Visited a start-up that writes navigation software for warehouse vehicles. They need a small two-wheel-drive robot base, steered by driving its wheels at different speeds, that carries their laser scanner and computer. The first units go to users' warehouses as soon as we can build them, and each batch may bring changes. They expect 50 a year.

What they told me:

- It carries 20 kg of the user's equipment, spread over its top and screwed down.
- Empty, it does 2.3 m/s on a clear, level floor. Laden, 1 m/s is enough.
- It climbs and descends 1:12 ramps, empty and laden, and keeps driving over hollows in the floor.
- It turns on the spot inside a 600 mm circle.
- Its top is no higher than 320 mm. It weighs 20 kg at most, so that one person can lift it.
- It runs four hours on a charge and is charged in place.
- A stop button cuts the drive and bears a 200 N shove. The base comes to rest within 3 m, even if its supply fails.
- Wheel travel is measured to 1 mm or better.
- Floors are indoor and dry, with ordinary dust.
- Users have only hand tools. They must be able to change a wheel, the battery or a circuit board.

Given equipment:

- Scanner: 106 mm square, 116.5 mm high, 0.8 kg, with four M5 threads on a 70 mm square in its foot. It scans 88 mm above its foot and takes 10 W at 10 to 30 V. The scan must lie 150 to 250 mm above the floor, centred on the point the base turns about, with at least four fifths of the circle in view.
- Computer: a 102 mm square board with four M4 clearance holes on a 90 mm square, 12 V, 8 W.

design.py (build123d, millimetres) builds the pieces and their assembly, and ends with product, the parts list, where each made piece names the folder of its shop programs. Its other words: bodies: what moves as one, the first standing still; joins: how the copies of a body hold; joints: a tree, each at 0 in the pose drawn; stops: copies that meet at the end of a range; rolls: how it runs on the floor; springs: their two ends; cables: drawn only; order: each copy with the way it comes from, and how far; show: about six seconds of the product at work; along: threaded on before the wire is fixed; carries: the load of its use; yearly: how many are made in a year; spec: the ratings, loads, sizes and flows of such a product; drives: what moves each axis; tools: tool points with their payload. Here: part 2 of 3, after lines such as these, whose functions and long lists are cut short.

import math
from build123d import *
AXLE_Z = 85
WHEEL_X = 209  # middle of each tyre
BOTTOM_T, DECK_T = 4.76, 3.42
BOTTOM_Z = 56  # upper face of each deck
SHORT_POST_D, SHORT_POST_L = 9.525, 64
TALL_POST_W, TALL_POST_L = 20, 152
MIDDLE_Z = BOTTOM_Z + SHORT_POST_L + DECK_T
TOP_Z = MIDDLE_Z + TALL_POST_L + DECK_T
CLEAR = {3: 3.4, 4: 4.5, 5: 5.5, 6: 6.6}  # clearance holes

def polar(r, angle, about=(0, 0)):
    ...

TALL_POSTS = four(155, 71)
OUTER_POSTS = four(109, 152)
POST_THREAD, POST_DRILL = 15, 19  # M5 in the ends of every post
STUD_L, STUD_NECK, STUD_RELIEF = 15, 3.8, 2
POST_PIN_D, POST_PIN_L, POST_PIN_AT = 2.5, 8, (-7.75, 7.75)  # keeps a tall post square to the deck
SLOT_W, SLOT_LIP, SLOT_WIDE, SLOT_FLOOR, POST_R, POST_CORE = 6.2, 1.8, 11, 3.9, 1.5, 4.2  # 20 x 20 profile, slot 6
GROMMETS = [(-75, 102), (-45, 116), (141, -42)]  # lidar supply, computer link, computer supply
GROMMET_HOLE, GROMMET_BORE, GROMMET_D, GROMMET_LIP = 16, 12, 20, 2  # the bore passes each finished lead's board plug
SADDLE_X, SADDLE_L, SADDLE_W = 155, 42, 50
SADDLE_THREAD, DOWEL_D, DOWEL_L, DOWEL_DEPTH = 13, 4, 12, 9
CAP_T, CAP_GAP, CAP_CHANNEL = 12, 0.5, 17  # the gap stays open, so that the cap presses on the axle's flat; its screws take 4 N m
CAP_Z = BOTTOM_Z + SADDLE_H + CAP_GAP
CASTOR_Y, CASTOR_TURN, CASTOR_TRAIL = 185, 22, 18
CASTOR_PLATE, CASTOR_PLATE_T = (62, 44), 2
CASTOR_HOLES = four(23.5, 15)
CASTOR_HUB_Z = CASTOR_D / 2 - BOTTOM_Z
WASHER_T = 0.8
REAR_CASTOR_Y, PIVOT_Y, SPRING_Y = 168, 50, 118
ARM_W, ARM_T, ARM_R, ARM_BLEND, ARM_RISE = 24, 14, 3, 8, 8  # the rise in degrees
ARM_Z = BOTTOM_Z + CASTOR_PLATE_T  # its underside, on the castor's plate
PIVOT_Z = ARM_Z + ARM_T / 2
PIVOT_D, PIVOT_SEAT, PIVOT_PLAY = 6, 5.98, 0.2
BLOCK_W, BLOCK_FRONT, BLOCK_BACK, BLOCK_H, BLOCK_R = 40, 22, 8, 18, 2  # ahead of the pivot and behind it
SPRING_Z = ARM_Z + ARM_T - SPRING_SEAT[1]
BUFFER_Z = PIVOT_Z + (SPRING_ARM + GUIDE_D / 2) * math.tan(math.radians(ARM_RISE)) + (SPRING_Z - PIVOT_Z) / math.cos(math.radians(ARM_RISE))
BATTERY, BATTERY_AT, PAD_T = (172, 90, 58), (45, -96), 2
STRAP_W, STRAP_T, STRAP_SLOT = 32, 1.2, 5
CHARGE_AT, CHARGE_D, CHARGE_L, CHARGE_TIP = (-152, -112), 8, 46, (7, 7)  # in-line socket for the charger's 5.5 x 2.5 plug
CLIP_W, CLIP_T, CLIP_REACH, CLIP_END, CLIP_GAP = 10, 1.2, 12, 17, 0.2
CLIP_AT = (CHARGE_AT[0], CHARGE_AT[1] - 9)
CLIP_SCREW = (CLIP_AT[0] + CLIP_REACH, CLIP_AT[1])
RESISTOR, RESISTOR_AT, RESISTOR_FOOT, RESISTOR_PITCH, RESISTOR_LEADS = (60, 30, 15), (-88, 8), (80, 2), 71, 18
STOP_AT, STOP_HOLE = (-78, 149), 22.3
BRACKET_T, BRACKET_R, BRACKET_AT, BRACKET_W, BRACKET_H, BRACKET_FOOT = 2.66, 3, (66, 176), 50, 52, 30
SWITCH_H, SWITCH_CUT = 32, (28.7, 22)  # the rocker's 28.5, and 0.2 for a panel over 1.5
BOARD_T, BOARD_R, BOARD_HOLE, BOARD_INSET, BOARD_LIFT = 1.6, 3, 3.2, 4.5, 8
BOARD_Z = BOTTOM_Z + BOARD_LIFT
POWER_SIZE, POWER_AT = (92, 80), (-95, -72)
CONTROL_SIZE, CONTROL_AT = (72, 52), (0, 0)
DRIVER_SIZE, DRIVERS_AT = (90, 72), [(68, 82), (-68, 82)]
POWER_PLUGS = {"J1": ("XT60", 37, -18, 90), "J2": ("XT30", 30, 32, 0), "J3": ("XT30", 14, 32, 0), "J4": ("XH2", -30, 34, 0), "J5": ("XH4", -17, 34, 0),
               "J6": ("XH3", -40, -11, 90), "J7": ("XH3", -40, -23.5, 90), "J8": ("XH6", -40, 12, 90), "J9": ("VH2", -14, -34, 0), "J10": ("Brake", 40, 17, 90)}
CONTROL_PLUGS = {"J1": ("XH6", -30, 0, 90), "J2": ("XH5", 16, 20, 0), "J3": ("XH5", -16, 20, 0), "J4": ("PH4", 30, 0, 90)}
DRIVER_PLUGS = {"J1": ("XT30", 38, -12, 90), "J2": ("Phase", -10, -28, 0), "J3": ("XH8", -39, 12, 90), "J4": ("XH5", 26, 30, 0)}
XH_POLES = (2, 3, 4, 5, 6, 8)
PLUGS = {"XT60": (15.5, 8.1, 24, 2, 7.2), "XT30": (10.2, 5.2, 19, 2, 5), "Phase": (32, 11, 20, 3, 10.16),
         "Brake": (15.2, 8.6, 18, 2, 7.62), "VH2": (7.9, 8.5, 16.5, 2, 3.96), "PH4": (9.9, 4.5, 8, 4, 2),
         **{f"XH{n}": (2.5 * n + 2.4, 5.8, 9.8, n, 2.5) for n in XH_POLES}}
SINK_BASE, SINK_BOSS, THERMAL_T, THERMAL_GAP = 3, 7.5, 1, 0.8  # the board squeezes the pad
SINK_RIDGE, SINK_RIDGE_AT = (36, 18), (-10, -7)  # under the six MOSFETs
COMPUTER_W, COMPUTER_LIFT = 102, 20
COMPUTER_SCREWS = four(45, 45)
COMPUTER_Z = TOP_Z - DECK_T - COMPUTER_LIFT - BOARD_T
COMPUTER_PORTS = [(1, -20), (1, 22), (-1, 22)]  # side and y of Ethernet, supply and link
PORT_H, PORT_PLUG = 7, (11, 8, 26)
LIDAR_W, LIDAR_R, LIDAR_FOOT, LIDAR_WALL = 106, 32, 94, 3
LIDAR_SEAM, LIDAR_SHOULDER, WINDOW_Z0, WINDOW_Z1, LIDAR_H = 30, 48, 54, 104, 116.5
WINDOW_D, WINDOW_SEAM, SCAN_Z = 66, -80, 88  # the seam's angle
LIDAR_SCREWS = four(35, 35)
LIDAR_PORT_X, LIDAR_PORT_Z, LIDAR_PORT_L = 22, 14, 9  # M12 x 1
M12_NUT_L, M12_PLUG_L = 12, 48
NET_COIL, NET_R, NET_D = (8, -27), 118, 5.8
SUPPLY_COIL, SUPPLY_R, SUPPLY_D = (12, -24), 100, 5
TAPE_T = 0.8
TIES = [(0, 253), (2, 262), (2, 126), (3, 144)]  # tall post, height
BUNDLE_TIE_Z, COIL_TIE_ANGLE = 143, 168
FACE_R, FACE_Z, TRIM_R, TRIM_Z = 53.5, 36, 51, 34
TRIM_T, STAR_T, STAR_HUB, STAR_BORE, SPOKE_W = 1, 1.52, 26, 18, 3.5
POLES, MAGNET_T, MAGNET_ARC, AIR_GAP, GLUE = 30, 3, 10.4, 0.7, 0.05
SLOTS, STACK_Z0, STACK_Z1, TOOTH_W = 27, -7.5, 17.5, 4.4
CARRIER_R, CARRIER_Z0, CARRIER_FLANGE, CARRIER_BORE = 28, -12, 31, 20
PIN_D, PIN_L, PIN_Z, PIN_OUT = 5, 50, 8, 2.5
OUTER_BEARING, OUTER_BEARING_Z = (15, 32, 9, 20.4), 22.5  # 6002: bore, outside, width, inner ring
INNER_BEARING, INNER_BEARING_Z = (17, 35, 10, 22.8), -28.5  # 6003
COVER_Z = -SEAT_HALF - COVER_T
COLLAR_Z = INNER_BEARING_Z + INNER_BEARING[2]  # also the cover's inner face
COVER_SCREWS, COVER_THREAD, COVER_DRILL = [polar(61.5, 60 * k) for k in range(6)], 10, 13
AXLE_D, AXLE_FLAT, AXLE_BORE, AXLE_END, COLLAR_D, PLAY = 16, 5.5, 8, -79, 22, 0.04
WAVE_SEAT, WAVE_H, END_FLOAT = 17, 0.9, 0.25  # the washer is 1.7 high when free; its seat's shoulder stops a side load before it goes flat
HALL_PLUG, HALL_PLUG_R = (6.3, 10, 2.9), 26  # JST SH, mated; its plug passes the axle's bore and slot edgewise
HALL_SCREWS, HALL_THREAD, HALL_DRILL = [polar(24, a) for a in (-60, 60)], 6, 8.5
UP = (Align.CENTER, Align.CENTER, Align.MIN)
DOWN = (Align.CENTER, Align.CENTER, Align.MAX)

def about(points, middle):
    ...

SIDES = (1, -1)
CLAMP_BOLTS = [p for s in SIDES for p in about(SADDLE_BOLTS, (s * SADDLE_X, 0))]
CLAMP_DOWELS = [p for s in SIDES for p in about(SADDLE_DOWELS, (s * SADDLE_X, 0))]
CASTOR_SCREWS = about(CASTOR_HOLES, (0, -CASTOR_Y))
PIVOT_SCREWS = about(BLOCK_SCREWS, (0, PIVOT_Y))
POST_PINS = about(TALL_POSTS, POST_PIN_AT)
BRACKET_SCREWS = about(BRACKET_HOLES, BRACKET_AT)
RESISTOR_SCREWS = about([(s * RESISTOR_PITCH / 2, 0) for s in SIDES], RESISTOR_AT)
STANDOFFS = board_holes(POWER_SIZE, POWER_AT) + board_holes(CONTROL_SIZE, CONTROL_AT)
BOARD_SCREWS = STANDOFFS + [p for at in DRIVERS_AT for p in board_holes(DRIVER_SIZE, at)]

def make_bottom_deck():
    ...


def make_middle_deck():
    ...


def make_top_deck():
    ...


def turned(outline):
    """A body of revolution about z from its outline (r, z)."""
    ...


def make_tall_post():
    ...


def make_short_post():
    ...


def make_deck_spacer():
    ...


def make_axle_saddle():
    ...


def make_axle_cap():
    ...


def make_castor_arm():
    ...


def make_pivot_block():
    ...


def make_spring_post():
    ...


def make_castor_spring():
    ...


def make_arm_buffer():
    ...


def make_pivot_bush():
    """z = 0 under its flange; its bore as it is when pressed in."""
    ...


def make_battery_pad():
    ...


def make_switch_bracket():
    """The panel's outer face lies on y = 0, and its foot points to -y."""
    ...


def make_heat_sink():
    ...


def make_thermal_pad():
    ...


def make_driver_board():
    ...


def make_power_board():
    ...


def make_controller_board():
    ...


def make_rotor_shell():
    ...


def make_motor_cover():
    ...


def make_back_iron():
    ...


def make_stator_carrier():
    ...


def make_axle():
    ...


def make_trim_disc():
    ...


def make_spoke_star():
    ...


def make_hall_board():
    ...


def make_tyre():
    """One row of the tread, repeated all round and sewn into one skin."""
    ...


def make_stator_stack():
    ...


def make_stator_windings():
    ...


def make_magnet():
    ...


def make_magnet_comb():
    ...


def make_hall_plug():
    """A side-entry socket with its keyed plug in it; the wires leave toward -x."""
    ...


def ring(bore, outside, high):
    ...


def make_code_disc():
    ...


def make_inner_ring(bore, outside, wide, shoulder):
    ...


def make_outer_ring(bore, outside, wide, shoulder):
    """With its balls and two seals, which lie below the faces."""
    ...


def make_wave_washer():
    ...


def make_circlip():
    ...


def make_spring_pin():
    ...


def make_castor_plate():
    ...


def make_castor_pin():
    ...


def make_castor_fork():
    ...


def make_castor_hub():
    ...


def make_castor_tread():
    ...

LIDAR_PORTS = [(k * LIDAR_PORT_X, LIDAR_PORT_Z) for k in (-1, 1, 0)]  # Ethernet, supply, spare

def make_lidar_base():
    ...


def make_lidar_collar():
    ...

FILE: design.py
def make_lidar_window():
    r = WINDOW_D / 2
    outside = [(r + 3, WINDOW_Z0), (r + 0.5, WINDOW_Z0 + 3), (r - 0.5, WINDOW_Z1)]
    wall = turned([*outside, (r - 2, WINDOW_Z1), (r - 1, WINDOW_Z0)])
    with BuildPart() as window:
        add(wall)
        with BuildSketch(Plane.XZ.rotated((0, 0, WINDOW_SEAM))):
            Polygon(*[(x + 0.4, z) for x, z in outside], *[(x - 0.4, z) for x, z in reversed(outside)], align=None)
        extrude(amount=0.4, both=True)
    return window.part


def make_lidar_cap():
    with BuildPart() as cap:
        with Locations((0, 0, WINDOW_Z1)):
            Cylinder(WINDOW_D / 2 + 3, LIDAR_H - WINDOW_Z1, align=UP)
            fillet(cap.edges().group_by(Axis.Z)[-1], 4)
            Cylinder(WINDOW_D / 2 - 2, 8, align=UP, mode=Mode.SUBTRACT)
    return cap.part


def make_lidar_board():
    with BuildPart() as board:
        with BuildSketch(Plane.XY.offset(12)):
            RectangleRounded(84, 84, 20)
            Circle(17, mode=Mode.SUBTRACT)
        extrude(amount=BOARD_T)
        with Locations((0, 0, 12 + BOARD_T)), PolarLocations(30, 4):
            Box(12, 16, 2, align=UP)
    return board.part


def make_lidar_motor():
    return turned([(0, LIDAR_WALL), (16, LIDAR_WALL), (16, 20), (21, 20), (21, 34), (5, 34), (5, 50), (7, 50), (7, 52), (0, 52)])


def make_lidar_head():
    bell = turned([(21.5, 20), (25, 20), (25, 44), (29, 46), (29, 58), (0, 58), (0, 52.1), (7.1, 52.1), (7.1, 49.9), (5.03, 49.9), (5.03, 34.05), (21.5, 34.05)])
    with BuildPart() as head:
        add(bell)
        with Locations((0, 0, 58)):
            Box(30, 34, WINDOW_Z1 - 58, align=UP)
            with Locations((0, 25)):
                Box(8, 4, WINDOW_Z1 - 60, align=UP)  # the display's column of lamps
        with BuildSketch(Plane.XZ):
            with Locations((0, SCAN_Z - 16)):
                Circle(11)  # receiver
            with Locations((0, SCAN_Z + 3)):
                Circle(6)  # laser
        extrude(amount=25)
    return head.part


def make_m12_nut():
    with BuildPart() as nut:
        with BuildSketch():
            Circle(7.5)
            with PolarLocations(7.7, 18):
                Circle(0.6, mode=Mode.SUBTRACT)
            Circle(12 / 2, mode=Mode.SUBTRACT)
        extrude(amount=M12_NUT_L)
    return nut.part


def make_m12_body():
    return turned([(0, LIDAR_PORT_L - 1), (6, LIDAR_PORT_L - 1), (6, M12_NUT_L), (7.2, M12_NUT_L), (7.2, 26), (5.5, 36), (4.2, M12_PLUG_L), (0, M12_PLUG_L)])


def make_m12_cap():
    return turned([(6, 0), (7.2, 0), (7.2, 10), (6, 11), (0, 11), (0, LIDAR_PORT_L - 1), (6, LIDAR_PORT_L - 1)])


# ---------------------------------------------------------------- bought electrics
def make_battery():
    with BuildPart() as battery:
        Box(*BATTERY, align=UP)
        fillet(battery.edges(), 3)
        for s in SIDES:  # the sleeve is tucked in at each end
            with BuildSketch(Plane.YZ.offset(s * BATTERY[0] / 2)):
                Polygon((3 - BATTERY[1] / 2, 3), (20 - BATTERY[1] / 2, 3), (3 - BATTERY[1] / 2, BATTERY[2] - 3), align=None)
                mirror(about=Plane.YZ)
            extrude(amount=s * 0.5)
    return battery.part


def make_battery_strap():
    """z = 0 on the bottom deck."""
    with BuildPart() as strap:
        with BuildSketch(Plane.YZ) as loop:
            for grow, mode in ((STRAP_T, Mode.ADD), (0, Mode.SUBTRACT)):
                with Locations((0, PAD_T + BATTERY[2] + grow)):
                    RectangleRounded(BATTERY[1] + 2 * grow, BATTERY[2], 3 + grow, align=(Align.CENTER, Align.MAX), mode=mode)
                with Locations((0, -BOTTOM_T - grow)):
                    Rectangle(BATTERY[1] + 2 * grow, BATTERY[2] / 2 - grow, align=(Align.CENTER, Align.MIN), mode=mode)
        extrude(amount=STRAP_W / 2, both=True)
    return strap.part


def make_charge_socket():
    r = CHARGE_D / 2
    return turned([(0, 0), (r - 1, 0), (r, 3), (r, CHARGE_L), (0, CHARGE_L)])


def make_charge_sleeve():
    """The earthed sleeve round the centre pin, to the sizes of the 5.5 x 2.5 barrel plug."""
    r, end = CHARGE_TIP[0] / 2, CHARGE_L + CHARGE_TIP[1]
    return turned([(0, CHARGE_L), (r, CHARGE_L), (r, end), (5.7 / 2, end), (5.7 / 2, CHARGE_L + 0.5), (2.5 / 2, CHARGE_L + 0.5), (2.5 / 2, end - 1.5), (0, end - 1)])


def make_socket_clip():
    """Drawn closed on the socket, which runs along y."""
    r, bend = CHARGE_D / 2 + CLIP_T / 2, 1 + CLIP_T / 2
    middle, upper = r + CLIP_T / 2, 1.5 * CLIP_T + CLIP_GAP
    fall = math.degrees(math.asin((middle - upper - bend) / (r + bend)))
    x = polar(r + bend, fall)[0]
    with BuildPart() as clip:
        with BuildLine(Plane.XZ) as path:
            Line((CLIP_END, CLIP_T / 2), (0, CLIP_T / 2))
            CenterArc((0, middle), r, -90, -270 - fall)
            CenterArc((x, upper + bend), bend, 180 - fall, 90 + fall)
            Line((x, upper), (CLIP_END, upper))
        with BuildSketch(Plane(origin=(CLIP_END, 0, CLIP_T / 2), x_dir=(0, 1, 0), z_dir=(-1, 0, 0))):
            Rectangle(CLIP_W, CLIP_T)
        sweep(path=path.line)
        with Locations((CLIP_REACH, 0)):
            Hole(4.4 / 2)
        fillet(clip.edges().filter_by(Axis.Z).group_by(Axis.X)[-1], 0.4 * CLIP_W)
    return clip.part


def make_brake_resistor():
    long, wide, high = RESISTOR
    with BuildPart() as resistor:
        Box(*RESISTOR, align=UP)
        chamfer(resistor.edges().filter_by(Axis.X).group_by(Axis.Z)[-1], 3)
        with Locations((0, 0, high)), GridLocations(0, 4, 1, 5):
            Box(long, 2, 2, mode=Mode.SUBTRACT)
        with BuildSketch():
            RectangleRounded(RESISTOR_FOOT[0], wide, 3)
            with GridLocations(RESISTOR_PITCH, 0, 2, 1):
                Circle(CLEAR[4] / 2, mode=Mode.SUBTRACT)
        extrude(amount=RESISTOR_FOOT[1])
    return resistor.part


def make_plug(kind):
    """A board socket with its keyed plug in it."""
    long, wide, high, poles, pitch = PLUGS[kind]
    with BuildPart() as plug:
        Box(long, wide, 0.65 * high, align=UP)
        if kind.startswith("XT"):
            chamfer(plug.edges().filter_by(Axis.Z).group_by(Axis.X)[0], wide / 6)
        Box(long - 1, wide - 1, high, align=UP)
        with Locations((0, -wide / 2, 0.3 * high)):
            Box(long / 3, 0.8, high, align=UP, mode=Mode.SUBTRACT)  # keyway
        with Locations((0, 0, high)), GridLocations(pitch, 0, poles, 1):
            Box(0.6 * min(pitch, 7), 0.6 * min(pitch, 7), 0.6, mode=Mode.SUBTRACT)
    return plug.part


def make_computer_board():
    with BuildPart() as board:
        with BuildSketch():
            RectangleRounded(COMPUTER_W, COMPUTER_W, BOARD_R)
            with Locations(*COMPUTER_SCREWS):
                Circle(CLEAR[4] / 2, mode=Mode.SUBTRACT)
        extrude(amount=BOARD_T)
        with GridLocations(18, 24, 3, 2):
            Box(10, 14, 1.2, align=DOWN)  # memory
    return board.part


def make_computer_sink():
    with BuildPart() as sink:
        with Locations((0, 0, BOARD_T)):
            Box(50, 60, 4, align=UP)
            with GridLocations(0, 5.85, 1, 11):
                Box(50, 1.5, 14, align=UP)
    return sink.part


def make_computer_sockets():
    wide, high, long = PORT_PLUG
    with BuildPart() as sockets:
        for side, y in COMPUTER_PORTS:
            with Locations((side * (COMPUTER_W / 2 - 10), y, BOARD_T + PORT_H)):
                Box(20, wide + 5, 2 * PORT_H)
            with Locations((side * COMPUTER_W / 2, y, BOARD_T + PORT_H)):
                Box(20, wide - 0.05, high, mode=Mode.SUBTRACT)
    return sockets.part


def make_computer_plug():
    wide, high, long = PORT_PLUG
    with BuildPart() as plug:
        with Locations((-10, 0)):
            Box(long, wide, high, align=(Align.MIN, Align.CENTER, Align.CENTER))
        chamfer(plug.faces().sort_by(Axis.X)[-1].edges(), 1)
    return plug.part


def make_stop_body():
    return turned([(0, -13), (11, -13), (11, 0), (14.7, 0), (14.7, 10), (13.7, 11), (9.1, 11), (9.1, 5), (0, 5)])


def make_stop_head():
    with BuildPart() as head:
        with Locations((0, 0, 20)):
            Cylinder(15, 19, align=UP)
        fillet(head.edges().group_by(Axis.Z)[-1], 9)
        with Locations((0, 0, 10)):
            Cylinder(9, 10, align=UP)
    return head.part


STOP_PANEL = 2  # as sold; the nut runs back for a thicker panel


def make_stop_nut():
    with BuildPart() as nut:
        with BuildSketch(Plane.XY.offset(-STOP_PANEL)):
            Circle(14.5)
            with PolarLocations(14.5, 12):
                Circle(1.4, mode=Mode.SUBTRACT)
            Circle(11, mode=Mode.SUBTRACT)
        extrude(amount=-6)
    return nut.part


STOP_DEEP, STOP_TERMINALS = 47, [(x, y) for x in (5, -5) for y in (14, -14)]
SWITCH_DEEP, SWITCH_TABS = 17, [(0, -5.5), (10, -5.5)]


def make_stop_contacts():
    with BuildPart() as contacts:
        with Locations((0, 0, -13)):
            Box(29.5, 29.5, 6, align=DOWN)  # coupling on the body's end
        fillet(contacts.edges().filter_by(Axis.Z), 2)
        with Locations((0, 0, -STOP_DEEP)), GridLocations(10, 0, 2, 1):
            Box(9.7, 38, STOP_DEEP - 19, align=UP)
        with Locations((0, 0, 8 - STOP_DEEP)), GridLocations(10, 38, 2, 2):
            Box(4.5, 12, 4.5, mode=Mode.SUBTRACT)  # the wires go in at the blocks' ends
        with Locations(*[(x, y, -STOP_DEEP) for x, y in STOP_TERMINALS]):
            Cylinder(3.25, 6, mode=Mode.SUBTRACT)
            with Locations((0, 0, 2.2)):
                Cylinder(2.75, 2.4)  # terminal screws
            with Locations((0, 0, 1)):
                Box(5.5, 1, 1.6, mode=Mode.SUBTRACT)
    return contacts.part


def make_switch_housing():
    long, wide = 28.2, 21.7
    with BuildPart() as housing:
        Box(31, 25, 2.2, align=UP)
        Box(long, wide, SWITCH_DEEP, align=DOWN)
        with BuildSketch(Plane.XZ):  # snap wedges, as the panel springs them in
            Polygon((long / 2, 0.9 - BRACKET_T), (long / 2 + 0.7, -1.5 - BRACKET_T), (long / 2, -11), align=None)
            mirror(about=Plane.YZ)
        extrude(amount=5, both=True)
        with Locations((0, 0, -5.6)):
            Box(long - 2, wide - 1.4, 10, align=UP, mode=Mode.SUBTRACT)
        with Locations(Location((0, 0, 1.1), (90, 0, 0))):
            Cylinder(0.65, wide - 0.5, mode=Mode.SUBTRACT)
        with Locations(*[(x, y, -SWITCH_DEEP) for x, y in SWITCH_TABS]):
            Box(0.8, 6.3, 9, align=DOWN)
    return housing.part


def make_switch_rocker():
    with BuildPart() as rocker:
        with BuildSketch(Plane(origin=(0, 0, 1.1), x_dir=(1, 0, 0), z_dir=(0, -1, 0))):
            Circle(12.9)
            Polygon((0, 1.4), (-13, 1.4), (-13, -3.8), (13, -0.2), (13, 5.1), align=None, mode=Mode.INTERSECT)
        extrude(amount=10, both=True)
        with Locations(Location((0, 0, 1.1), (90, 0, 0))):
            Cylinder(0.6, 21.1)
    return rocker.part


def make_grommet():
    """Its lower lip is a cone that leads into the hole."""
    r, lip, hole = GROMMET_BORE / 2, GROMMET_D / 2, GROMMET_HOLE / 2
    return turned([(r, GROMMET_LIP - 0.8), (r + 0.8, GROMMET_LIP), (lip - 0.8, GROMMET_LIP), (lip, GROMMET_LIP - 0.8), (lip, 0), (hole, 0), (hole, -DECK_T),
                   (hole + 0.7, -DECK_T), (hole - 0.8, -DECK_T - GROMMET_LIP), (r + 0.5, -DECK_T - GROMMET_LIP), (r, 0.5 - DECK_T - GROMMET_LIP)])


def make_cable_tie(bulge=0):
    """Drawn tight round a tall post, and round a cable that stands out of the slot at -x by bulge."""
    half = TALL_POST_W / 2
    with BuildPart() as tie:
        with BuildSketch():
            for grow, mode in ((1, Mode.ADD), (0, Mode.SUBTRACT)):
                RectangleRounded(2 * (half + grow), 2 * (half + grow), POST_R + grow, mode=mode)
                if bulge:
                    x, y = -half - grow, half - POST_R + grow / 2
                    Polygon((x + 1, y), (x - bulge, 3 + grow / 2), (x - bulge, -3 - grow / 2), (x + 1, -y), align=None, mode=mode)
        extrude(amount=1.25, both=True)
        with Locations((half + 0.5, 3, 0)):
            Box(4, 5, 4.7, align=(Align.MIN, Align.CENTER, Align.CENTER))
            Box(10, 1, 2.5, align=(Align.MIN, Align.CENTER, Align.CENTER))  # the tail, cut short
    return tie.part


NET_BUNDLE = [(NET_R + k * (NET_D + 0.2), NET_D / 2 + TAPE_T + 0.1) for k in (0, 1)]  # radius and height of each turn
SUPPLY_BUNDLE = [(SUPPLY_R + k * (SUPPLY_D + 0.2), SUPPLY_D / 2 + TAPE_T + 0.1 + lift) for k, lift in ((0, 0), (1, 0), (0.5, 4.5))]


def make_tape(bundle, d, angle):
    with BuildPart() as tape:
        with BuildSketch(Plane.XZ):
            for r, mode in ((d / 2 + 0.1 + TAPE_T, Mode.ADD), (d / 2 + 0.1, Mode.SUBTRACT)):
                for a, b in zip(bundle, bundle[1:] + bundle[:1]):
                    SlotCenterPoint(((a[0] + b[0]) / 2, (a[1] + b[1]) / 2), a, 2 * r, mode=mode)
        revolve(axis=Axis.Z, revolution_arc=angle)
    return tape.part


def make_coil_tie():
    """Drawn tight round the three turns of the lidar's supply cable."""
    (r, z), band = SUPPLY_BUNDLE[2], make_tape(SUPPLY_BUNDLE, SUPPLY_D, 1.4)
    with BuildPart() as tie:
        add(band)
        with Locations((r, 1.25, z + SUPPLY_D / 2 + 0.3)):
            Box(5, 4.7, 4, align=UP)
            Box(1, 2.5, 9, align=UP)  # the tail, cut short
    return tie.part


# ---------------------------------------------------------------- fasteners
def screw(d, length, head, key, key_depth):
    body = turned([(0, -length), (0.38 * d, -length), (d / 2, 0.12 * d - length), (d / 2, 0), *head, (0, head[-1][1])])
    with BuildPart() as part:
        add(body)
        with BuildSketch(Plane.XY.offset(head[-1][1])):
            if key:
                RegularPolygon(key / 2, 6, major_radius=False)
            else:
                Rectangle(d, d / 4)
                Rectangle(d / 4, d)
        extrude(amount=-key_depth, mode=Mode.SUBTRACT)
    return part.part


def make_cap_screw(d, length):
    r = {5: 8.5, 6: 10}[d] / 2
    return screw(d, length, [(r, 0), (r, 0.9 * d), (0.9 * r, d)], d - 1, 0.55 * d)


def make_button_screw(d, length):
    r, high = {4: (3.8, 2.2), 5: (4.75, 2.75), 6: (5.25, 3.3)}[d]
    return screw(d, length, [(r, 0), (r, 0.15 * high), (0.85 * r, 0.5 * high), (0.65 * r, 0.8 * high), (0.45 * r, high)], {4: 2.5, 5: 3, 6: 4}[d], 0.6 * high)


def make_pan_screw(length):
    r, high = 2.8, 2.4  # M3
    return screw(3, length, [(r, 0), (r, 0.45 * high), (0.85 * r, 0.8 * high), (0.6 * r, high)], 0, 0.6 * high)


def make_washer():
    return ring(4.3, 9, WASHER_T)


def make_dowel(d, length):
    with BuildPart() as dowel:
        Cylinder(d / 2, length, align=UP)
        chamfer(dowel.edges().filter_by(GeomType.CIRCLE), d / 10)
    return dowel.part


def make_standoff(m, flats, length):
    with BuildPart() as standoff:
        Cylinder(0.59 * flats, length, align=UP)
        chamfer(standoff.edges().filter_by(GeomType.CIRCLE), 0.08 * flats)
        with BuildSketch():
            RegularPolygon(flats / 2, 6, major_radius=False, rotation=30)
        extrude(amount=length, mode=Mode.INTERSECT)
        Hole(m / 2)
    return standoff.part


# ---------------------------------------------------------------- places
WHEELS = [Plane((s * WHEEL_X, 0, AXLE_Z), x_dir=(0, 0, 1), z_dir=(s, 0, 0)).location for s in SIDES]  # left, right
CASTORS, CASTOR_TURNS = [Pos(0, -CASTOR_Y, BOTTOM_Z), Pos(0, REAR_CASTOR_Y, BOTTOM_Z)], (CASTOR_TURN, 0)
FORKS = [c * Rot(0, 0, turn) for c, turn in zip(CASTORS, CASTOR_TURNS)]
PIVOT = Pos(0, PIVOT_Y, PIVOT_Z)
CASTOR_WHEELS = [f * Pos(0, -CASTOR_TRAIL, CASTOR_HUB_Z) * Rot(0, 90, 0) for f in FORKS]
LIDAR = Pos(0, 0, MIDDLE_Z)
M12_PLACES = [LIDAR * Pos(x, -LIDAR_W / 2 - 1, z) * Rot(90, 0, 0) for x, z in LIDAR_PORTS]
STOP = Pos(*STOP_AT, MIDDLE_Z)
SWITCH = Plane((*BRACKET_AT, BOTTOM_Z + SWITCH_H), x_dir=(1, 0, 0), z_dir=(0, 1, 0)).location
CHARGE = Pos(*CHARGE_AT, BOTTOM_Z + CLIP_T + CHARGE_D / 2) * Rot(90, 0, 0)
CLIP_TOP = BOTTOM_Z + 2 * CLIP_T + CLIP_GAP
COMPUTER = Pos(0, 0, COMPUTER_Z)
COMPUTER_PLUGS = [COMPUTER * Pos(s * COMPUTER_W / 2, y, BOARD_T + PORT_H) * Rot(0, 0, 90 - 90 * s) for s, y in COMPUTER_PORTS]
FLIP = Rot(180, 0, 0)
BOARDS = {"Power board-1": (POWER_AT, POWER_PLUGS), "Controller board-1": (CONTROL_AT, CONTROL_PLUGS),
          "Driver board-1": (DRIVERS_AT[0], DRIVER_PLUGS), "Driver board-2": (DRIVERS_AT[1], DRIVER_PLUGS)}
PLUG_NAMES = {"XT60": "Battery plug", "XT30": "Supply plug", "Phase": "Phase plug", "Brake": "Resistor plug", "VH2": "Charge lead plug", "PH4": "Link plug",
              "XH2": "Two-pole plug", "XH3": "Three-pole plug", "XH4": "Four-pole plug", "XH5": "CAN plug", "XH6": "Six-pole plug", "XH8": "Sensor plug"}


def plug_place(board, ref):
    middle, plugs = BOARDS[board]
    _, x, y, angle = plugs[ref]
    return Location((middle[0] + x, middle[1] + y, BOARD_Z + BOARD_T), (0, 0, angle))


def plugs_of(kind):
    return [(board, ref) for board, (_, plugs) in BOARDS.items() for ref in plugs if plugs[ref][0] == kind]


def at(places, z, turn=Location()):
    return [Pos(x, y, z) * turn for x, y in places]


def in_wheels(places):
    return [wheel * place for wheel in WHEELS for place in places]


def copies(piece, places):
    return [place * piece for place in places]


if __name__ == "__main__":
    under, post_screw, deck_screw = BOTTOM_Z - BOTTOM_T, make_cap_screw(5, 16), make_button_screw(4, 8)
    clamps = [Pos(s * SADDLE_X, 0) * Rot(0, 0, 90 - 90 * s) for s in SIDES]
    front_washers, rear_washers = at(CASTOR_SCREWS, BOTTOM_Z + CASTOR_PLATE_T), [CASTORS[1] * p for p in at(CASTOR_HOLES, 0, FLIP)]
    on_washers = lambda places: [p * Pos(0, 0, WASHER_T) for p in places]
    plugs = {kind: copies(make_plug(kind), [plug_place(*p) for p in plugs_of(kind)]) for kind in PLUGS}
    assembly = Compound(children=[
        Pos(0, 0, under) * make_bottom_deck(),  # Bottom deck-1
        Pos(0, 0, MIDDLE_Z - DECK_T) * make_middle_deck(),  # Middle deck-1
        Pos(0, 0, TOP_Z - DECK_T) * make_top_deck(),  # Top deck-1
        *copies(make_short_post(), at(OUTER_POSTS, BOTTOM_Z)),  # Short post
        *copies(make_deck_spacer(), at(TALL_POSTS, BOTTOM_Z)),  # Deck spacer
        *copies(make_tall_post(), at(TALL_POSTS, MIDDLE_Z)),  # Tall post
        *copies(make_dowel(POST_PIN_D, POST_PIN_L), at(POST_PINS, MIDDLE_Z - DECK_T)),  # Post pin
        *copies(post_screw, at(OUTER_POSTS, under, FLIP) + at(OUTER_POSTS, MIDDLE_Z) + at(TALL_POSTS, TOP_Z) + at(TALL_POSTS, under, FLIP)),  # Post screw
        *copies(make_axle_saddle(), [Pos(0, 0, BOTTOM_Z) * c for c in clamps]),  # Axle saddle
        *copies(make_axle_cap(), [Pos(0, 0, CAP_Z) * c for c in clamps]),  # Axle cap
        *copies(make_dowel(DOWEL_D, DOWEL_L), at(CLAMP_DOWELS, under)),  # Dowel
        *copies(make_button_screw(6, 16), at(CLAMP_BOLTS, under, FLIP)),  # Saddle screw
        *copies(make_cap_screw(6, 20), at(CLAMP_BOLTS, CAP_Z + CAP_T)),  # Clamp screw
        *copies(make_axle(), WHEELS),  # Axle
        *copies(make_stator_carrier(), WHEELS),  # Stator carrier
        *copies(make_spring_pin(), in_wheels([Pos(CARRIER_R + PIN_OUT, 0, PIN_Z) * Rot(0, 90, 0)])),  # Spring pin
        *copies(make_stator_stack(), WHEELS),  # Stator stack
        *copies(make_stator_windings(), WHEELS),  # Stator windings
        *copies(make_hall_board(), in_wheels([Pos(0, 0, CARRIER_Z0) * FLIP])),  # Hall board
        *copies(make_hall_plug(), in_wheels([Pos(HALL_PLUG_R, 0, CARRIER_Z0 - BOARD_T) * FLIP])),  # Hall plug
        *copies(make_pan_screw(6), in_wheels(at(HALL_SCREWS, CARRIER_Z0 - BOARD_T, FLIP))),  # Hall board screw
        *copies(make_wave_washer(), in_wheels([Pos(0, 0, OUTER_BEARING_Z - WAVE_H)])),  # Wave washer
        *copies(make_circlip(), in_wheels([Pos(0, 0, INNER_BEARING_Z) * FLIP])),  # Circlip
        *copies(make_inner_ring(*OUTER_BEARING), in_wheels([Pos(0, 0, OUTER_BEARING_Z)])),  # Shell bearing inner ring
        *copies(make_outer_ring(*OUTER_BEARING), in_wheels([Pos(0, 0, OUTER_BEARING_Z)])),  # Shell bearing outer ring
        *copies(make_inner_ring(*INNER_BEARING), in_wheels([Pos(0, 0, INNER_BEARING_Z)])),  # Cover bearing inner ring
        *copies(make_outer_ring(*INNER_BEARING), in_wheels([Pos(0, 0, INNER_BEARING_Z)])),  # Cover bearing outer ring
        *copies(make_rotor_shell(), WHEELS),  # Rotor shell
        *copies(make_back_iron(), WHEELS),  # Back iron
        *copies(make_magnet_comb(), WHEELS),  # Magnet comb
        *copies(make_magnet(), in_wheels(PolarLocations(0, POLES).locations)),  # Magnet
        *copies(make_motor_cover(), WHEELS),  # Motor cover
        *copies(make_code_disc(), in_wheels([Pos(0, 0, COLLAR_Z)])),  # Code disc
        *copies(make_button_screw(4, 12), in_wheels(at(COVER_SCREWS, COVER_Z, FLIP))),  # Cover screw
        *copies(make_tyre(), WHEELS),  # Tyre
        *copies(make_trim_disc(), in_wheels([Pos(0, 0, TRIM_Z)])),  # Trim disc
        *copies(make_spoke_star(), in_wheels([Pos(0, 0, TRIM_Z + TRIM_T)])),  # Spoke star
        Pos(0, PIVOT_Y, BOTTOM_Z) * make_pivot_block(),  # Pivot block-1
        PIVOT * Pos(-BLOCK_W / 2, 0) * Rot(0, 90, 0) * make_dowel(PIVOT_D, BLOCK_W),  # Pivot pin-1
        *copies(make_pivot_bush(), [PIVOT * Pos(s * ARM_W / 2, 0) * Rot(0, 90 * s, 0) for s in SIDES]),  # Pivot bush
        Pos(0, PIVOT_Y, ARM_Z) * make_castor_arm(),  # Castor arm-1
        Pos(0, SPRING_Y, BOTTOM_Z) * make_spring_post(),  # Spring post-1
        Pos(0, SPRING_Y, BUFFER_Z) * make_arm_buffer(),  # Arm buffer-1
        Pos(0, SPRING_Y, SPRING_Z) * make_castor_spring(),  # Castor spring-1
        *copies(post_screw, at(PIVOT_SCREWS, under, FLIP)),  # Pivot block screw
        Pos(0, SPRING_Y, under) * FLIP * make_cap_screw(5, 25),  # Spring post screw-1
        *copies(make_castor_plate(), CASTORS),  # Castor plate
        *copies(make_castor_pin(), CASTORS),  # Castor king pin
        *copies(make_castor_fork(), FORKS),  # Castor fork
        *copies(make_castor_hub(), CASTOR_WHEELS),  # Castor hub
        *copies(make_castor_tread(), CASTOR_WHEELS),  # Castor tread
        *copies(make_washer(), front_washers + rear_washers),  # Castor washer
        *copies(deck_screw, on_washers(front_washers)),  # Castor screw
        *copies(make_button_screw(4, 12), on_washers(rear_washers)),  # Rear castor screw
        Pos(*BATTERY_AT, BOTTOM_Z) * make_battery_pad(),  # Battery pad-1
        Pos(*BATTERY_AT, BOTTOM_Z + PAD_T) * make_battery(),  # Battery-1
        Pos(*BATTERY_AT, BOTTOM_Z) * make_battery_strap(),  # Battery strap-1
        CHARGE * make_charge_socket(),  # Charging socket-1
        CHARGE * make_charge_sleeve(),  # Charging socket sleeve-1
        Pos(*CLIP_AT, BOTTOM_Z) * make_socket_clip(),  # Socket clip-1
        Pos(*CLIP_SCREW, CLIP_TOP) * make_washer(),  # Clip washer-1
        Pos(*CLIP_SCREW, CLIP_TOP + WASHER_T) * deck_screw,  # Clip screw-1
        Pos(*RESISTOR_AT, BOTTOM_Z) * make_brake_resistor(),  # Brake resistor-1
        *copies(deck_screw, at(RESISTOR_SCREWS, BOTTOM_Z + RESISTOR_FOOT[1])),  # Resistor screw
        *copies(make_standoff(3, 5.5, BOARD_LIFT), at(STANDOFFS, BOTTOM_Z)),  # Board standoff
        Pos(*POWER_AT, BOARD_Z) * make_power_board(),  # Power board-1
        Pos(*CONTROL_AT, BOARD_Z) * make_controller_board(),  # Controller board-1
        *copies(make_heat_sink(), at(DRIVERS_AT, BOTTOM_Z)),  # Heat sink
        *copies(make_thermal_pad(), at(about(DRIVERS_AT, SINK_RIDGE_AT), BOARD_Z - THERMAL_GAP)),  # Thermal pad
        *copies(make_driver_board(), at(DRIVERS_AT, BOARD_Z)),  # Driver board
        *copies(make_pan_screw(5), at(BOARD_SCREWS, BOARD_Z + BOARD_T)),  # Board screw
        *copies(make_pan_screw(8), at(BOARD_SCREWS, under, FLIP)),  # Board mounting screw
        *plugs["XT60"],  # Battery plug
        *plugs["XT30"],  # Supply plug
        *plugs["Phase"],  # Phase plug
        *plugs["Brake"],  # Resistor plug
        *plugs["VH2"],  # Charge lead plug
        *plugs["PH4"],  # Link plug
        *plugs["XH2"],  # Two-pole plug
        *plugs["XH3"],  # Three-pole plug
        *plugs["XH6"],  # Six-pole plug
        *plugs["XH5"],  # CAN plug
        *plugs["XH4"],  # Four-pole plug
        *plugs["XH8"],  # Sensor plug
        Pos(*BRACKET_AT, BOTTOM_Z) * make_switch_bracket(),  # Switch bracket-1
        *copies(make_washer(), at(BRACKET_SCREWS, BOTTOM_Z + BRACKET_T)),  # Bracket washer
        *copies(deck_screw, at(BRACKET_SCREWS, BOTTOM_Z + BRACKET_T + WASHER_T)),  # Bracket screw
        STOP * make_stop_body(),  # Stop button body-1
        STOP * make_stop_head(),  # Stop button head-1
        STOP * Pos(0, 0, STOP_PANEL - DECK_T) * make_stop_nut(),  # Stop button nut-1
        STOP * make_stop_contacts(),  # Stop button contacts-1
        SWITCH * make_switch_housing(),  # Main switch housing-1
        SWITCH * make_switch_rocker(),  # Main switch rocker-1
        LIDAR * make_lidar_base(),  # Lidar base-1
        LIDAR * make_lidar_collar(),  # Lidar collar-1
        LIDAR * make_lidar_window(),  # Lidar window-1
        LIDAR * make_lidar_cap(),  # Lidar cap-1
        LIDAR * make_lidar_board(),  # Lidar board-1
        LIDAR * make_lidar_motor(),  # Lidar motor-1

        LIDAR * make_lidar_head(),  # Lidar head-1
        *copies(make_button_screw(5, 10), at(LIDAR_SCREWS, MIDDLE_Z - DECK_T, FLIP)),  # Lidar screw
        *copies(make_m12_nut(), M12_PLACES[:2]),  # Lidar plug nut
        *copies(make_m12_body(), M12_PLACES[:2]),  # Lidar plug
        M12_PLACES[2] * make_m12_cap(),  # Port cap-1
        *copies(make_grommet(), at(GROMMETS, MIDDLE_Z)),  # Grommet
        *copies(make_standoff(4, 7, COMPUTER_LIFT), at(COMPUTER_SCREWS, COMPUTER_Z + BOARD_T)),  # Computer standoff
        *copies(deck_screw, at(COMPUTER_SCREWS, COMPUTER_Z, FLIP) + at(COMPUTER_SCREWS, TOP_Z)),  # Computer screw
        COMPUTER * make_computer_board(),  # Computer board-1
        COMPUTER * make_computer_sink(),  # Computer heat sink-1
        COMPUTER * make_computer_sockets(),  # Computer sockets-1
        *copies(make_computer_plug(), COMPUTER_PLUGS),  # Computer plug
        *copies(make_cable_tie(), [Pos(*TALL_POSTS[k], z) * Rot(0, 0, 180 * (k == 3)) for k, z in TIES]),  # Cable tie
        Pos(*TALL_POSTS[0], BUNDLE_TIE_Z) * make_cable_tie(4),  # Bundle tie-1
        Pos(*SUPPLY_COIL, MIDDLE_Z) * Rot(0, 0, COIL_TIE_ANGLE) * make_coil_tie(),  # Coil tie-1
        Pos(*NET_COIL, MIDDLE_Z) * Rot(0, 0, -86) * make_tape(NET_BUNDLE, NET_D, 18),  # Long tape wrap-1
        *copies(make_tape(SUPPLY_BUNDLE, SUPPLY_D, 18), [Pos(*SUPPLY_COIL, MIDDLE_Z) * Rot(0, 0, a) for a in (-47, 207)]),  # Tape wrap
    ])


# ---------------------------------------------------------------- wiring
def spot(place, x=0, y=0, z=0):
    return (place * Pos(x, y, z)).position


def pole(board, ref, k=None):
    """Where a wire enters a plug: pole k from 0, or the middle."""
    _, _, high, poles, pitch = PLUGS[BOARDS[board][1][ref][0]]
    return spot(plug_place(board, ref), 0 if k is None else (k - (poles - 1) / 2) * pitch, 0, high - 0.3)


def above(point, z):
    return Vector(point.X, point.Y, z)


def cable(d, finish, *corners, bend=None):
    """A cable on the frame along straight runs, with its corners rounded to bend (four diameters) or as far as the runs allow."""
    corners = [Vector(c) for c in corners]
    runs = [b - a for a, b in zip(corners, corners[1:])]
    ways = [run.normalized() for run in runs]
    halves = [0, *[math.tan(math.radians(a.get_angle(b)) / 2) for a, b in zip(ways, ways[1:])], 0]
    room = [run.length / max(a + b, 1e-9) for run, a, b in zip(runs, halves, halves[1:])]
    points = [(corners[0], ways[0])]
    for k, (a, b) in enumerate(zip(ways, ways[1:]), 1):
        r = min(bend or 4 * d, room[k - 1], room[k])
        points.append((corners[k] - a * (r * halves[k]), a))
        if halves[k] > 0.3:
            points.append((corners[k] + (b - a).normalized() * (r * math.hypot(1, halves[k]) - r), (a + b).normalized()))
        points.append((corners[k] + b * (r * halves[k]), b))
    points.append((corners[-1], ways[-1]))
    points = [p for p, q in zip(points, points[1:]) if (p[0] - q[0]).length > 1] + points[-1:]
    return {"d": d, "finish": finish, "through": [["frame", [round(v, 2) for v in p], [round(v, 3) for v in way]] for p, way in points]}


def arch(d, finish, a, b, z, *via):
    """From one upright plug to another at height z."""
    return cable(d, finish, a, above(a, z), *[(x, y, z) for x, y in via], above(b, z), b)


def coil(middle, stations):
    """Corners every 15 degrees round the lidar, through stations (angle, radius, height)."""
    corners = []
    for (a0, r0, h0), (a1, r1, h1) in zip(stations, stations[1:]):
        for a in range(a0, a1, 15):
            t = (a - a0) / (a1 - a0)
            corners.append((*polar((r0 + t * (r1 - r0)) / math.cos(math.radians(7.5)), a, middle), MIDDLE_Z + h0 + t * (h1 - h0)))
    return corners


def motor_leads(wheel, driver, side):
    """Three phases and the sensor cable, from the stator through the axle to the driver."""
    leads = []
    for k, colour in enumerate(("yellow", "green", "blue")):
        y, end = side * (1 - k) * 2.05, pole(driver, "J2", 1 + side * (k - 1))
        coil_end = polar(42, 180 - (1 - k) * side * 360 / SLOTS + 180 / SLOTS)
        inside = [spot(wheel, *coil_end, STACK_Z0 - 3.6), spot(wheel, -28, y, -16), spot(wheel, -1.9, y, -16), spot(wheel, -1.9, y, AXLE_END - 12)]
        leads.append(cable(2, f"{colour} plastic", *inside, (end.X, 26 + 3 * k, 95), above(end, 95), end, bend=6.5))
    end = pole(driver, "J3")
    inside = [spot(wheel, HALL_PLUG_R - HALL_PLUG[0] / 2 + 0.3, 0, CARRIER_Z0 - BOARD_T - 1.6), spot(wheel, 2.3, 0, CARRIER_Z0 - BOARD_T - 1.6), spot(wheel, 2.3, 0, AXLE_END - 10)]
    return leads + [cable(3, "black rubber", *inside, (side * 108, 18, 100), above(end, 100), end, bend=9.5)]


def harness():
    power, control, left, right = BOARDS
    red, black, deck, pack_end = "red plastic", "black plastic", MIDDLE_Z, BATTERY_AT[0] - BATTERY[0] / 2
    wires = motor_leads(WHEELS[0], left, 1) + motor_leads(WHEELS[1], right, -1)
    for k, colour in enumerate((black, red)):
        end = pole(power, "J1", k)
        wires.append(cable(3.6, colour, (pack_end, end.Y, 104), above(end, 104), end))
        wires.append(arch(2.8, colour, pole(power, "J2", k), pole(left, "J1", k), 105 + 3.2 * k, (-30 + 4 * k, 30 - 4 * k), (60, 34 - 4 * k)))
        wires.append(arch(2.8, colour, pole(power, "J3", k), pole(right, "J1", k), 105 + 3.2 * k))
        tab = spot(SWITCH, *SWITCH_TABS[k], -SWITCH_DEEP - 9)
        start = pole(power, "J4", k)
        wires.append(cable(1.6, red, start, above(start, 116), (tab.X, tab.Y - 44, 116), (tab.X, tab.Y - 22, tab.Z), tab))
        lead = Vector(RESISTOR_AT[0] + RESISTOR[0] / 2, RESISTOR_AT[1] + (0.5 - k) * RESISTOR_LEADS, BOTTOM_Z + RESISTOR[2] / 2)
        rise, end = lead + (15 - 5 * k, 0, 0), pole(power, "J10", k)
        wires.append(cable(2.4, "white plastic", lead, rise, above(rise, 99), (rise.X, end.Y + 12, 99), above(end, 99), end))
    for k, (x, y) in enumerate(STOP_TERMINALS):
        start, end, lane = pole(power, "J5", 3 - k), spot(STOP, x, y, 1 - STOP_DEEP), 131 + 2 * (k // 2) + 4 * (k % 2 == 0)
        low, side = BOTTOM_Z + 7 + 3 * (k // 2), -120 - 2.5 * k
        wires.append(cable(1.6, ("orange plastic", "grey plastic")[k // 2], start, above(start, 113), (side, 40, 113), (side, lane, 113), (side, lane, low),
                           *[(-100, lane + 3, low)] * (y > 0), above(end, low), end))
    wires += [arch(4, black, pole(control, "J2"), pole(left, "J4"), 92, (42, 100)), arch(4, black, pole(control, "J3"), pole(right, "J4"), 92, (-14, 90)),
              arch(4, "grey plastic", pole(power, "J8"), pole(control, "J1"), 93, (-100, -54), (-92, -18))]
    inlet, end = CHARGE.position, pole(power, "J9")
    wires.append(cable(3, black, inlet, inlet + (0, 13, 0), above(inlet + (0, 13, 0), 96), (-136, -108, 96), above(end, 96), end))
    ports = [spot(p, PORT_PLUG[2] - 10) for p in COMPUTER_PLUGS]
    net, supply = [spot(p, z=M12_PLUG_L) for p in M12_PLACES[:2]]
    # Ethernet: round the lidar, then up the front left post's slot
    x, y = TALL_POSTS[0]
    turns = coil(NET_COIL, [(-90, *NET_BUNDLE[0]), (60, *NET_BUNDLE[0]), (150, *NET_BUNDLE[1]), (330, *NET_BUNDLE[1])])
    wires.append(cable(NET_D, "#7fd0d4 plastic", net, net + (0, -42, 0), (6, -146, deck + 4), *turns[1:], (108, -92, deck + 10), (x - 38, y, deck + 10), (x - 7, y, deck + 10),
                       (x - 7, y, deck + 29), (x - 7, y, ports[0].Z - 12), (x - 7, y, ports[0].Z + 6), (x - 45, y, ports[0].Z + 6), (x - 58, ports[0].Y, ports[0].Z), ports[0], bend=NET_R))
    # Lidar supply: about two and a half turns, then down to the power board
    first, second, third = SUPPLY_BUNDLE
    turns = coil(SUPPLY_COIL, [(-60, *first), (105, *first), (150, *second), (405, *second), (450, *third), (810, *third)])
    end = pole(power, "J6")
    wires.append(cable(SUPPLY_D, "light grey plastic", supply, supply + (0, -20, 0), *turns, (-35, 90, deck + 19), (*GROMMETS[0], deck + 19), (*GROMMETS[0], 104),
                       (-98, 55, 104), (-101, -70, 104), above(end, 104), end, bend=SUPPLY_R))
    # Controller to computer: up the rear right post's slot
    start, (x, y) = pole(control, "J4"), TALL_POSTS[3]
    wires.append(cable(3, "white plastic", start, above(start, 99), (0, 100, 99), (*GROMMETS[1], 103), (*GROMMETS[1], deck + 42), (25, 84, deck + 56), (60, 78, deck + 38), (36, 98, deck + 8),
                       (-10, 112, deck + 2), (-45, 136, deck + 2), (-100, 112, deck + 2), (-122, 30, deck + 2), (x, 10, deck + 2), (x, y - 5.5, deck + 2), (x, y - 5.5, ports[2].Z),
                       (x, ports[2].Y, ports[2].Z), ports[2], bend=16))
    # Computer supply: up the rear left post's slot
    start, (x, y) = pole(power, "J7"), TALL_POSTS[2]
    wires.append(cable(3, black, start, above(start, 112), (-45, -36, 112), (*GROMMETS[2], 112), (*GROMMETS[2], deck + 13), (133, -10, deck + 8), (131, 25, deck + 2), (x, 42, deck + 7),
                       (x, y - 7, deck + 7), (x, y - 7, TOP_Z - DECK_T - 2), (x, 40, TOP_Z - DECK_T - 2), (x - 30, ports[1].Y, ports[1].Z), ports[1], bend=9.5))
    return wires


# ---------------------------------------------------------------- product
def names(piece, first, last=None):
    return [f"{piece}-{k}" for k in range(first, (last or first) + 1)]


def share(piece, n, each):
    """The copies that belong to wheel, castor or board n."""
    return names(piece, each * (n - 1) + 1, each * n)


def plug_name(board, ref):
    kind = BOARDS[board][1][ref][0]
    return f"{PLUG_NAMES[kind]}-{plugs_of(kind).index((board, ref)) + 1}"


def put(what, way=None, travel=40, **more):
    return {"put": [what] if isinstance(what, str) else what, **({"from": list(way), "travel": travel} if way else {}), **more}


def made(folder, material, finish, **more):
    return {"folder": folder, "material": material, "finish": finish, **more}


def bought(name, material, finish, grams, **more):
    return {"bought": name, "material": material, "finish": finish, "grams": grams, **more}


def thread(male, d, pitch, a, b):
    return {"male": male, "d": d, "pitch": pitch, "from": list(a), "to": list(b)}


ABOVE, BELOW, FRONT, REAR = (0, 0, 1), (0, 0, -1), (0, -1, 0), (0, 1, 0)


def wheel_steps(n, side):
    out, inward = (side, 0, 0), (-side, 0, 0)
    one = lambda *pieces: [f"{piece}-{n}" for piece in pieces]
    bearing = lambda name: one(f"{name} bearing inner ring", f"{name} bearing outer ring")
    return [
        {"group": f"rotor {n}", "steps": [put(one("Rotor shell")), put(bearing("Shell"), inward, 60), put(one("Back iron"), inward, 45),
                                          put(one("Magnet comb"), inward, 50), put(share("Magnet", n, POLES), inward, 45),
                                          put(one("Tyre"), inward, 55), put(one("Trim disc"), out, 10), put(one("Spoke star"), out, 10)]},
        {"group": f"cover {n}", "steps": [put(one("Motor cover")), put(bearing("Cover"), out, 20), put(one("Code disc"), out, 10)]},
        {"group": f"hall board {n}", "steps": [put(one("Hall board")), put(one("Hall plug"), inward, 10)]},
        # The sensor cable goes through the axle first, then the phase wires, which are screwed into their plug once the wheel is in its saddle
        {"group": f"wheel {n}", "steps": [put(one("Axle")), put(one("Stator carrier"), out, 50), put(one("Spring pin"), ABOVE, PIN_L + 10), put(one("Stator stack", "Stator windings"), out, 50),
                                          put(f"@hall board {n}", inward, 10), put(share("Hall board screw", n, 2), inward, 15), put(one("Wave washer"), out, 15),
                                          put(f"@rotor {n}", out, 60), put(f"@cover {n}", inward, 70), put(share("Cover screw", n, 6), inward, 20), put(one("Circlip"), inward, 55),
                                          put(one("Axle saddle"), inward, 50), put(one("Axle cap"), ABOVE, 90), put(share("Clamp screw", n, 4), ABOVE, 25)]}]


def castor(n):
    return [f"Castor {part}-{n}" for part in ("plate", "king pin", "fork", "hub", "tread")]


def board_steps(n, board):
    feet = [put(share("Board standoff", n, 4), BELOW, 15)] if n <= 2 else [put(f"{piece}-{n - 2}", BELOW, 15) for piece in ("Thermal pad", "Heat sink")]
    return {"group": board, "steps": [put(board), put([plug_name(board, ref) for ref in BOARDS[board][1]], ABOVE, 10), *feet, put(share("Board screw", n, 4), ABOVE, 10)]}


ALU, BLACK_ALU = "aluminium 6061-T6", "black anodised"
STATOR = "wound stator for an outer-rotor hub motor, 27 slots, 100.6 x 25, keyed bore, 24 V 250 W"
CASTOR = "swivel castor, top plate 62 x 44, 40 x 17 rubber, 30 kg"
SCANNER = "360 degree laser scanner R2000, 10 to 30 V, 10 W, with brushless motor"
MODULE = "single-board computer with processor and DSP, 12 V 8 W"
STOP_BUTTON = "emergency stop button 22 mm, 30 mm head, twist release, 2 NC"
ROCKER = "rectangular rocker switch 31 x 25, cut-out 28.5 x 22, 1-pole, 16 A"
M12_PLUG = "moulded cable plug M12, 4 pins, straight, 4 A"
CHARGER = "in-line DC socket 5.5 x 2.5, 5 A"
TIE = bought("cable tie 2.5 x 160, nylon, 80 N", "pa66", "white plastic", 0.45, flexible=True)
TAPE = bought("insulating tape 19 wide, wound", "PVC", "black plastic", 0.8, flexible=True)
WHEEL_JOINTS = ("left wheel", "right wheel")
CASTOR_NAMES = ("front", "rear")

product = {
    "name": "Three-deck differential-drive lidar robot base",
    "yearly": 50,
    "pieces": {
        "Bottom deck": made("bottom_deck", ALU, BLACK_ALU),
        "Middle deck": made("middle_deck", ALU, BLACK_ALU),
        "Top deck": made("top_deck", ALU, BLACK_ALU),
        "Short post": made("short_post", ALU, BLACK_ALU, threads=[thread(False, 5, 0.8, (0, 0, z), (0, 0, abs(z - POST_THREAD))) for z in (0, SHORT_POST_L)]),
        "Deck spacer": made("deck_spacer", ALU, BLACK_ALU, threads=[thread(False, 5, 0.8, (0, 0, 0), (0, 0, POST_THREAD)),
                                                                    thread(True, 5, 0.8, (0, 0, SHORT_POST_L + STUD_RELIEF), (0, 0, SHORT_POST_L + STUD_L))]),
        "Tall post": made("tall_post", "aluminium 6063-T6", BLACK_ALU, threads=[thread(False, 5, 0.8, (0, 0, z), (0, 0, abs(z - POST_THREAD))) for z in (0, TALL_POST_L)]),
        "Axle saddle": made("axle_saddle", ALU, BLACK_ALU),
        "Axle cap": made("axle_cap", ALU, BLACK_ALU),
        "Axle": made("axle", "steel C45", "blackened steel"),
        "Stator carrier": made("stator_carrier", ALU, "aluminium"),
        "Rotor shell": made("rotor_shell", ALU, "aluminium"),
        "Back iron": made("back_iron", "mild steel S235", "zinc steel"),
        "Motor cover": made("motor_cover", ALU, BLACK_ALU),
        "Trim disc": made("trim_disc", "ABS", "#38383a plastic"),
        "Spoke star": made("spoke_star", "aluminium 5052-H32", "aluminium"),
        "Magnet comb": made("magnet_comb", "PA12", "light grey plastic"),
        "Castor arm": made("castor_arm", ALU, BLACK_ALU),
        "Pivot block": made("pivot_block", ALU, BLACK_ALU),
        "Spring post": made("spring_post", ALU, BLACK_ALU),
        "Castor spring": made("castor_spring", "spring steel", "blackened steel"),
        "Arm buffer": made("arm_buffer", "rubber", "black rubber"),
        "Battery pad": made("battery_pad", "foam", "black foam"),
        "Switch bracket": made("switch_bracket", "aluminium 5052-H32", BLACK_ALU),
        "Heat sink": made("heat_sink", ALU, "aluminium"),
        "Thermal pad": made("thermal_pad", "silicone", "grey rubber"),
        "Hall board": made("hall_board", "FR4", "green"),
        "Driver board": made("driver_board", "FR4", "green"),
        "Power board": made("power_board", "FR4", "green"),
        "Controller board": made("controller_board", "FR4", "green"),
        "Post pin": {"bought": f"ISO2338 {POST_PIN_D}x{POST_PIN_L}"},
        "Pivot pin": {"bought": f"ISO2338 {PIVOT_D}x{BLOCK_W}"},
        "Pivot bush": bought("flanged plain bush 6 x 8 x 8, flange 12, plastic", "filled pa6 with solid lubricant", "dark grey plastic", 0.35),
        "Pivot block screw": {"bought": "ISO4762 M5x16", "finish": "stainless steel"},
        "Spring post screw": {"bought": "ISO4762 M5x25", "finish": "stainless steel"},
        "Rear castor screw": {"bought": "ISO7380 M4x12", "finish": "stainless steel"},
        "Resistor screw": {"bought": "ISO7380 M4x8", "finish": "stainless steel"},
        "Clip screw": {"bought": "ISO7380 M4x8", "finish": "stainless steel"},
        "Clip washer": {"bought": "ISO7089 M4", "finish": "stainless steel"},
        "Post screw": {"bought": "ISO4762 M5x16", "finish": "stainless steel"},
        "Dowel": {"bought": f"ISO2338 {DOWEL_D}x{DOWEL_L}"},
        "Saddle screw": {"bought": "ISO7380 M6x16", "finish": "stainless steel"},
        "Clamp screw": {"bought": "ISO4762 M6x20", "finish": "stainless steel"},
        "Cover screw": {"bought": "ISO7380 M4x12", "finish": "stainless steel"},
        "Castor screw": {"bought": "ISO7380 M4x8", "finish": "stainless steel"},
        "Castor washer": {"bought": "ISO7089 M4", "finish": "stainless steel"},
        "Bracket screw": {"bought": "ISO7380 M4x8", "finish": "stainless steel"},
        "Bracket washer": {"bought": "ISO7089 M4", "finish": "stainless steel"},
        "Hall board screw": {"bought": "ISO7045 M3x6"},
        "Board screw": {"bought": "ISO7045 M3x5"},
        "Board mounting screw": {"bought": "ISO7045 M3x8"},
        "Lidar screw": {"bought": "ISO7380 M5x10", "finish": "stainless steel"},
        "Computer screw": {"bought": "ISO7380 M4x8", "finish": "stainless steel"},
        **{f"{name} bearing {part} ring": {"bought": f"BEARING {size}"} for name, size in (("Shell", 6002), ("Cover", 6003)) for part in ("inner", "outer")},
        "Spring pin": bought("slotted spring pin ISO 8752 5 x 50, heavy duty, 17.54 kN", "spring steel", "oiled spring steel", 4.6),
        "Wave washer": bought("wave spring washer 17 x 24 x 0.25, for 17 mm shaft, 30 N", "spring steel", "bright steel", 0.43, flexible=True),
        "Circlip": bought("shaft circlip DIN 471 17 x 1, groove 16.2 x 1.1", "spring steel", "blackened spring steel", 0.83),
        "Stator stack": bought(STATOR, "laminated silicon steel", "steel", 650),
        "Stator windings": bought(STATOR, "copper", "copper", 330),
        "Magnet": bought("neodymium arc magnet N35SH, 28 x 9.8 x 3", "neodymium", "nickel", 5.9),
        "Code disc": bought("reflective encoder disc 88 x 72 x 1.5, 1500 lines", "aluminium", "chrome", 8),
        "Tyre": bought("solid tyre 6.5 inch, 170 x 48, block tread", "rubber NR", "#8c8c90 rubber", 410),
        "Castor plate": bought(CASTOR, "steel", "black paint", 50),
        "Castor king pin": bought(CASTOR, "steel", "zinc steel", 6),
        "Castor fork": bought(CASTOR, "steel", "zinc steel", 48),
        "Castor hub": bought(CASTOR, "PP", "light grey plastic", 11),
        "Castor tread": bought(CASTOR, "rubber", "#a8a8a8 rubber", 12),
        "Battery": bought("lithium-ion battery pack 7S4P, 25.9 V 10 Ah, 35 A peak, with protection board and thermistor", "lithium cells in a PVC sleeve", "#1460d8 plastic", 1550),
        "Battery strap": bought("hook-and-loop strap 32 x 400", "fabric", "black fabric", 12, flexible=True),
        "Charging socket": bought(CHARGER, "PVC", "dark grey plastic", 4),
        "Charging socket sleeve": bought(CHARGER, "brass", "nickel", 1),
        "Socket clip": bought("nylon P-clip 8 mm, 10 wide, M4, black", "pa6", "black plastic", 0.75, flexible=True),
        "Brake resistor": bought("aluminium-clad brake resistor 2.2 ohm, 50 W, 500 W for 1 s, with thermal fuse", "aluminium", "aluminium", 65),
        "Board standoff": bought("hexagon standoff M3 x 8, female-female, 5.5 across flats, brass", "brass", "brass", 1.4,
                                 threads=[thread(False, 3, 0.5, (0, 0, z), (0, 0, BOARD_LIFT / 2)) for z in (0, BOARD_LIFT)]),
        "Computer standoff": bought("hexagon standoff M4 x 20, female-female, 7 across flats, brass", "brass", "brass", 5.6,
                                    threads=[thread(False, 4, 0.7, (0, 0, z), (0, 0, COMPUTER_LIFT / 2)) for z in (0, COMPUTER_LIFT)]),
        "Battery plug": bought("XT60 board socket with plug, 60 A", "pa66", "yellow plastic", 7),
        "Supply plug": bought("XT30 board socket with plug, 30 A", "pa66", "yellow plastic", 2.5),
        "Phase plug": bought("pluggable terminal block with header, 3 poles, pitch 10.16, 41 A", "pa66", "green plastic", 14),
        **{PLUG_NAMES[f"XH{n}"]: bought(f"JST XH header with plug, {n} poles, 3 A", "pa66", "white plastic", 0.2 * n) for n in XH_POLES},
        "Resistor plug": bought("pluggable terminal block with header, 2 poles, pitch 7.62, 20 A", "pa66", "green plastic", 6),
        "Charge lead plug": bought("JST VH header with plug, 2 poles, 10 A", "pa66", "white plastic", 1.2),
        "Link plug": bought("JST PH header with plug, 4 poles, 2 A", "pa66", "white plastic", 0.4),
        "Hall plug": bought("JST SH side-entry header with plug, 8 poles, 1 A", "pa66", "white plastic", 0.25),
        "Stop button body": bought(STOP_BUTTON, "pa6", "black plastic", 14, threads=[thread(True, 22, 1.5, (0, 0, -13), (0, 0, -0.5))]),
        "Stop button head": bought(STOP_BUTTON, "pa6", "red plastic", 9),
        "Stop button nut": bought(STOP_BUTTON, "pa6", "grey plastic", 4, threads=[thread(False, 22, 1.5, (0, 0, -STOP_PANEL - 6), (0, 0, -STOP_PANEL))]),
        "Stop button contacts": bought(STOP_BUTTON, "pa6", "grey plastic", 28),
        "Main switch housing": bought(ROCKER, "pa66", "black plastic", 10),
        "Main switch rocker": bought(ROCKER, "pa66", "black plastic", 3.6),
        "Lidar base": bought(SCANNER, "aluminium", "#17a583 paint", 190,
                             threads=[thread(False, 5, 0.8, (x, y, 0), (x, y, 9)) for x, y in LIDAR_SCREWS]
                             + [thread(True, 12, 1, (x, -LIDAR_W / 2, z), (x, -LIDAR_W / 2 - LIDAR_PORT_L, z)) for x, z in LIDAR_PORTS]),
        "Lidar collar": bought(SCANNER, "ABS", "#241c1e plastic", 70),
        "Lidar window": bought(SCANNER, "acrylic", "#e8142c plastic", 20),
        "Lidar cap": bought(SCANNER, "ABS", "#241c1e plastic", 30),
        "Lidar board": bought(SCANNER, "FR4", "green", 40),
        "Lidar motor": bought(SCANNER, "steel", "steel", 200),
        "Lidar head": bought(SCANNER, "aluminium", "dark grey plastic", 250),
        "Lidar plug nut": bought(M12_PLUG, "brass", "nickel", 6, threads=[thread(False, 12, 1, (0, 0, 0), (0, 0, LIDAR_PORT_L - 1))]),
        "Lidar plug": bought(M12_PLUG, "TPU", "black plastic", 7),
        "Port cap": bought("protective cap M12", "pa66", "black plastic", 1, threads=[thread(False, 12, 1, (0, 0, 0), (0, 0, LIDAR_PORT_L - 1))]),
        "Computer board": bought(MODULE, "FR4", "green", 70),
        "Computer heat sink": bought(MODULE, "aluminium", BLACK_ALU, 55),
        "Computer sockets": bought(MODULE, "steel", "nickel", 15),
        "Computer plug": bought("moulded latching cable plug", "PVC", "black plastic", 3),
        "Grommet": bought("push-in rubber grommet with lead-in cone, 16 mm hole, bore 12, 3.5 mm panel", "rubber", "black rubber", 1.3),
        "Cable tie": TIE,
        "Bundle tie": TIE,
        "Coil tie": TIE,
        "Long tape wrap": TAPE,
        "Tape wrap": TAPE,
    },
    "bodies": {
        "frame": ["Bottom deck-1"],
        **{name: [f"{piece}-{n}" for piece in ("Rotor shell", "Back iron", "Magnet comb", "Motor cover", "Code disc", "Tyre", "Trim disc", "Spoke star", "Shell bearing outer ring", "Cover bearing outer ring")]
           + share("Magnet", n, POLES) + share("Cover screw", n, 6) for n, name in enumerate(WHEEL_JOINTS, 1)},
        "castor arm": ["Castor arm-1", "Castor plate-2", "Castor king pin-2", *names("Pivot bush", 1, 2), *names("Castor washer", 5, 8), *names("Rear castor screw", 1, 4)],
        **{f"{name} fork": [f"Castor fork-{n}"] for n, name in enumerate(CASTOR_NAMES, 1)},
        **{f"{name} castor wheel": [f"Castor hub-{n}", f"Castor tread-{n}"] for n, name in enumerate(CASTOR_NAMES, 1)},
        "lidar head": ["Lidar head-1"],
        "stop button": ["Stop button head-1"],
        "rocker": ["Main switch rocker-1"],
    },
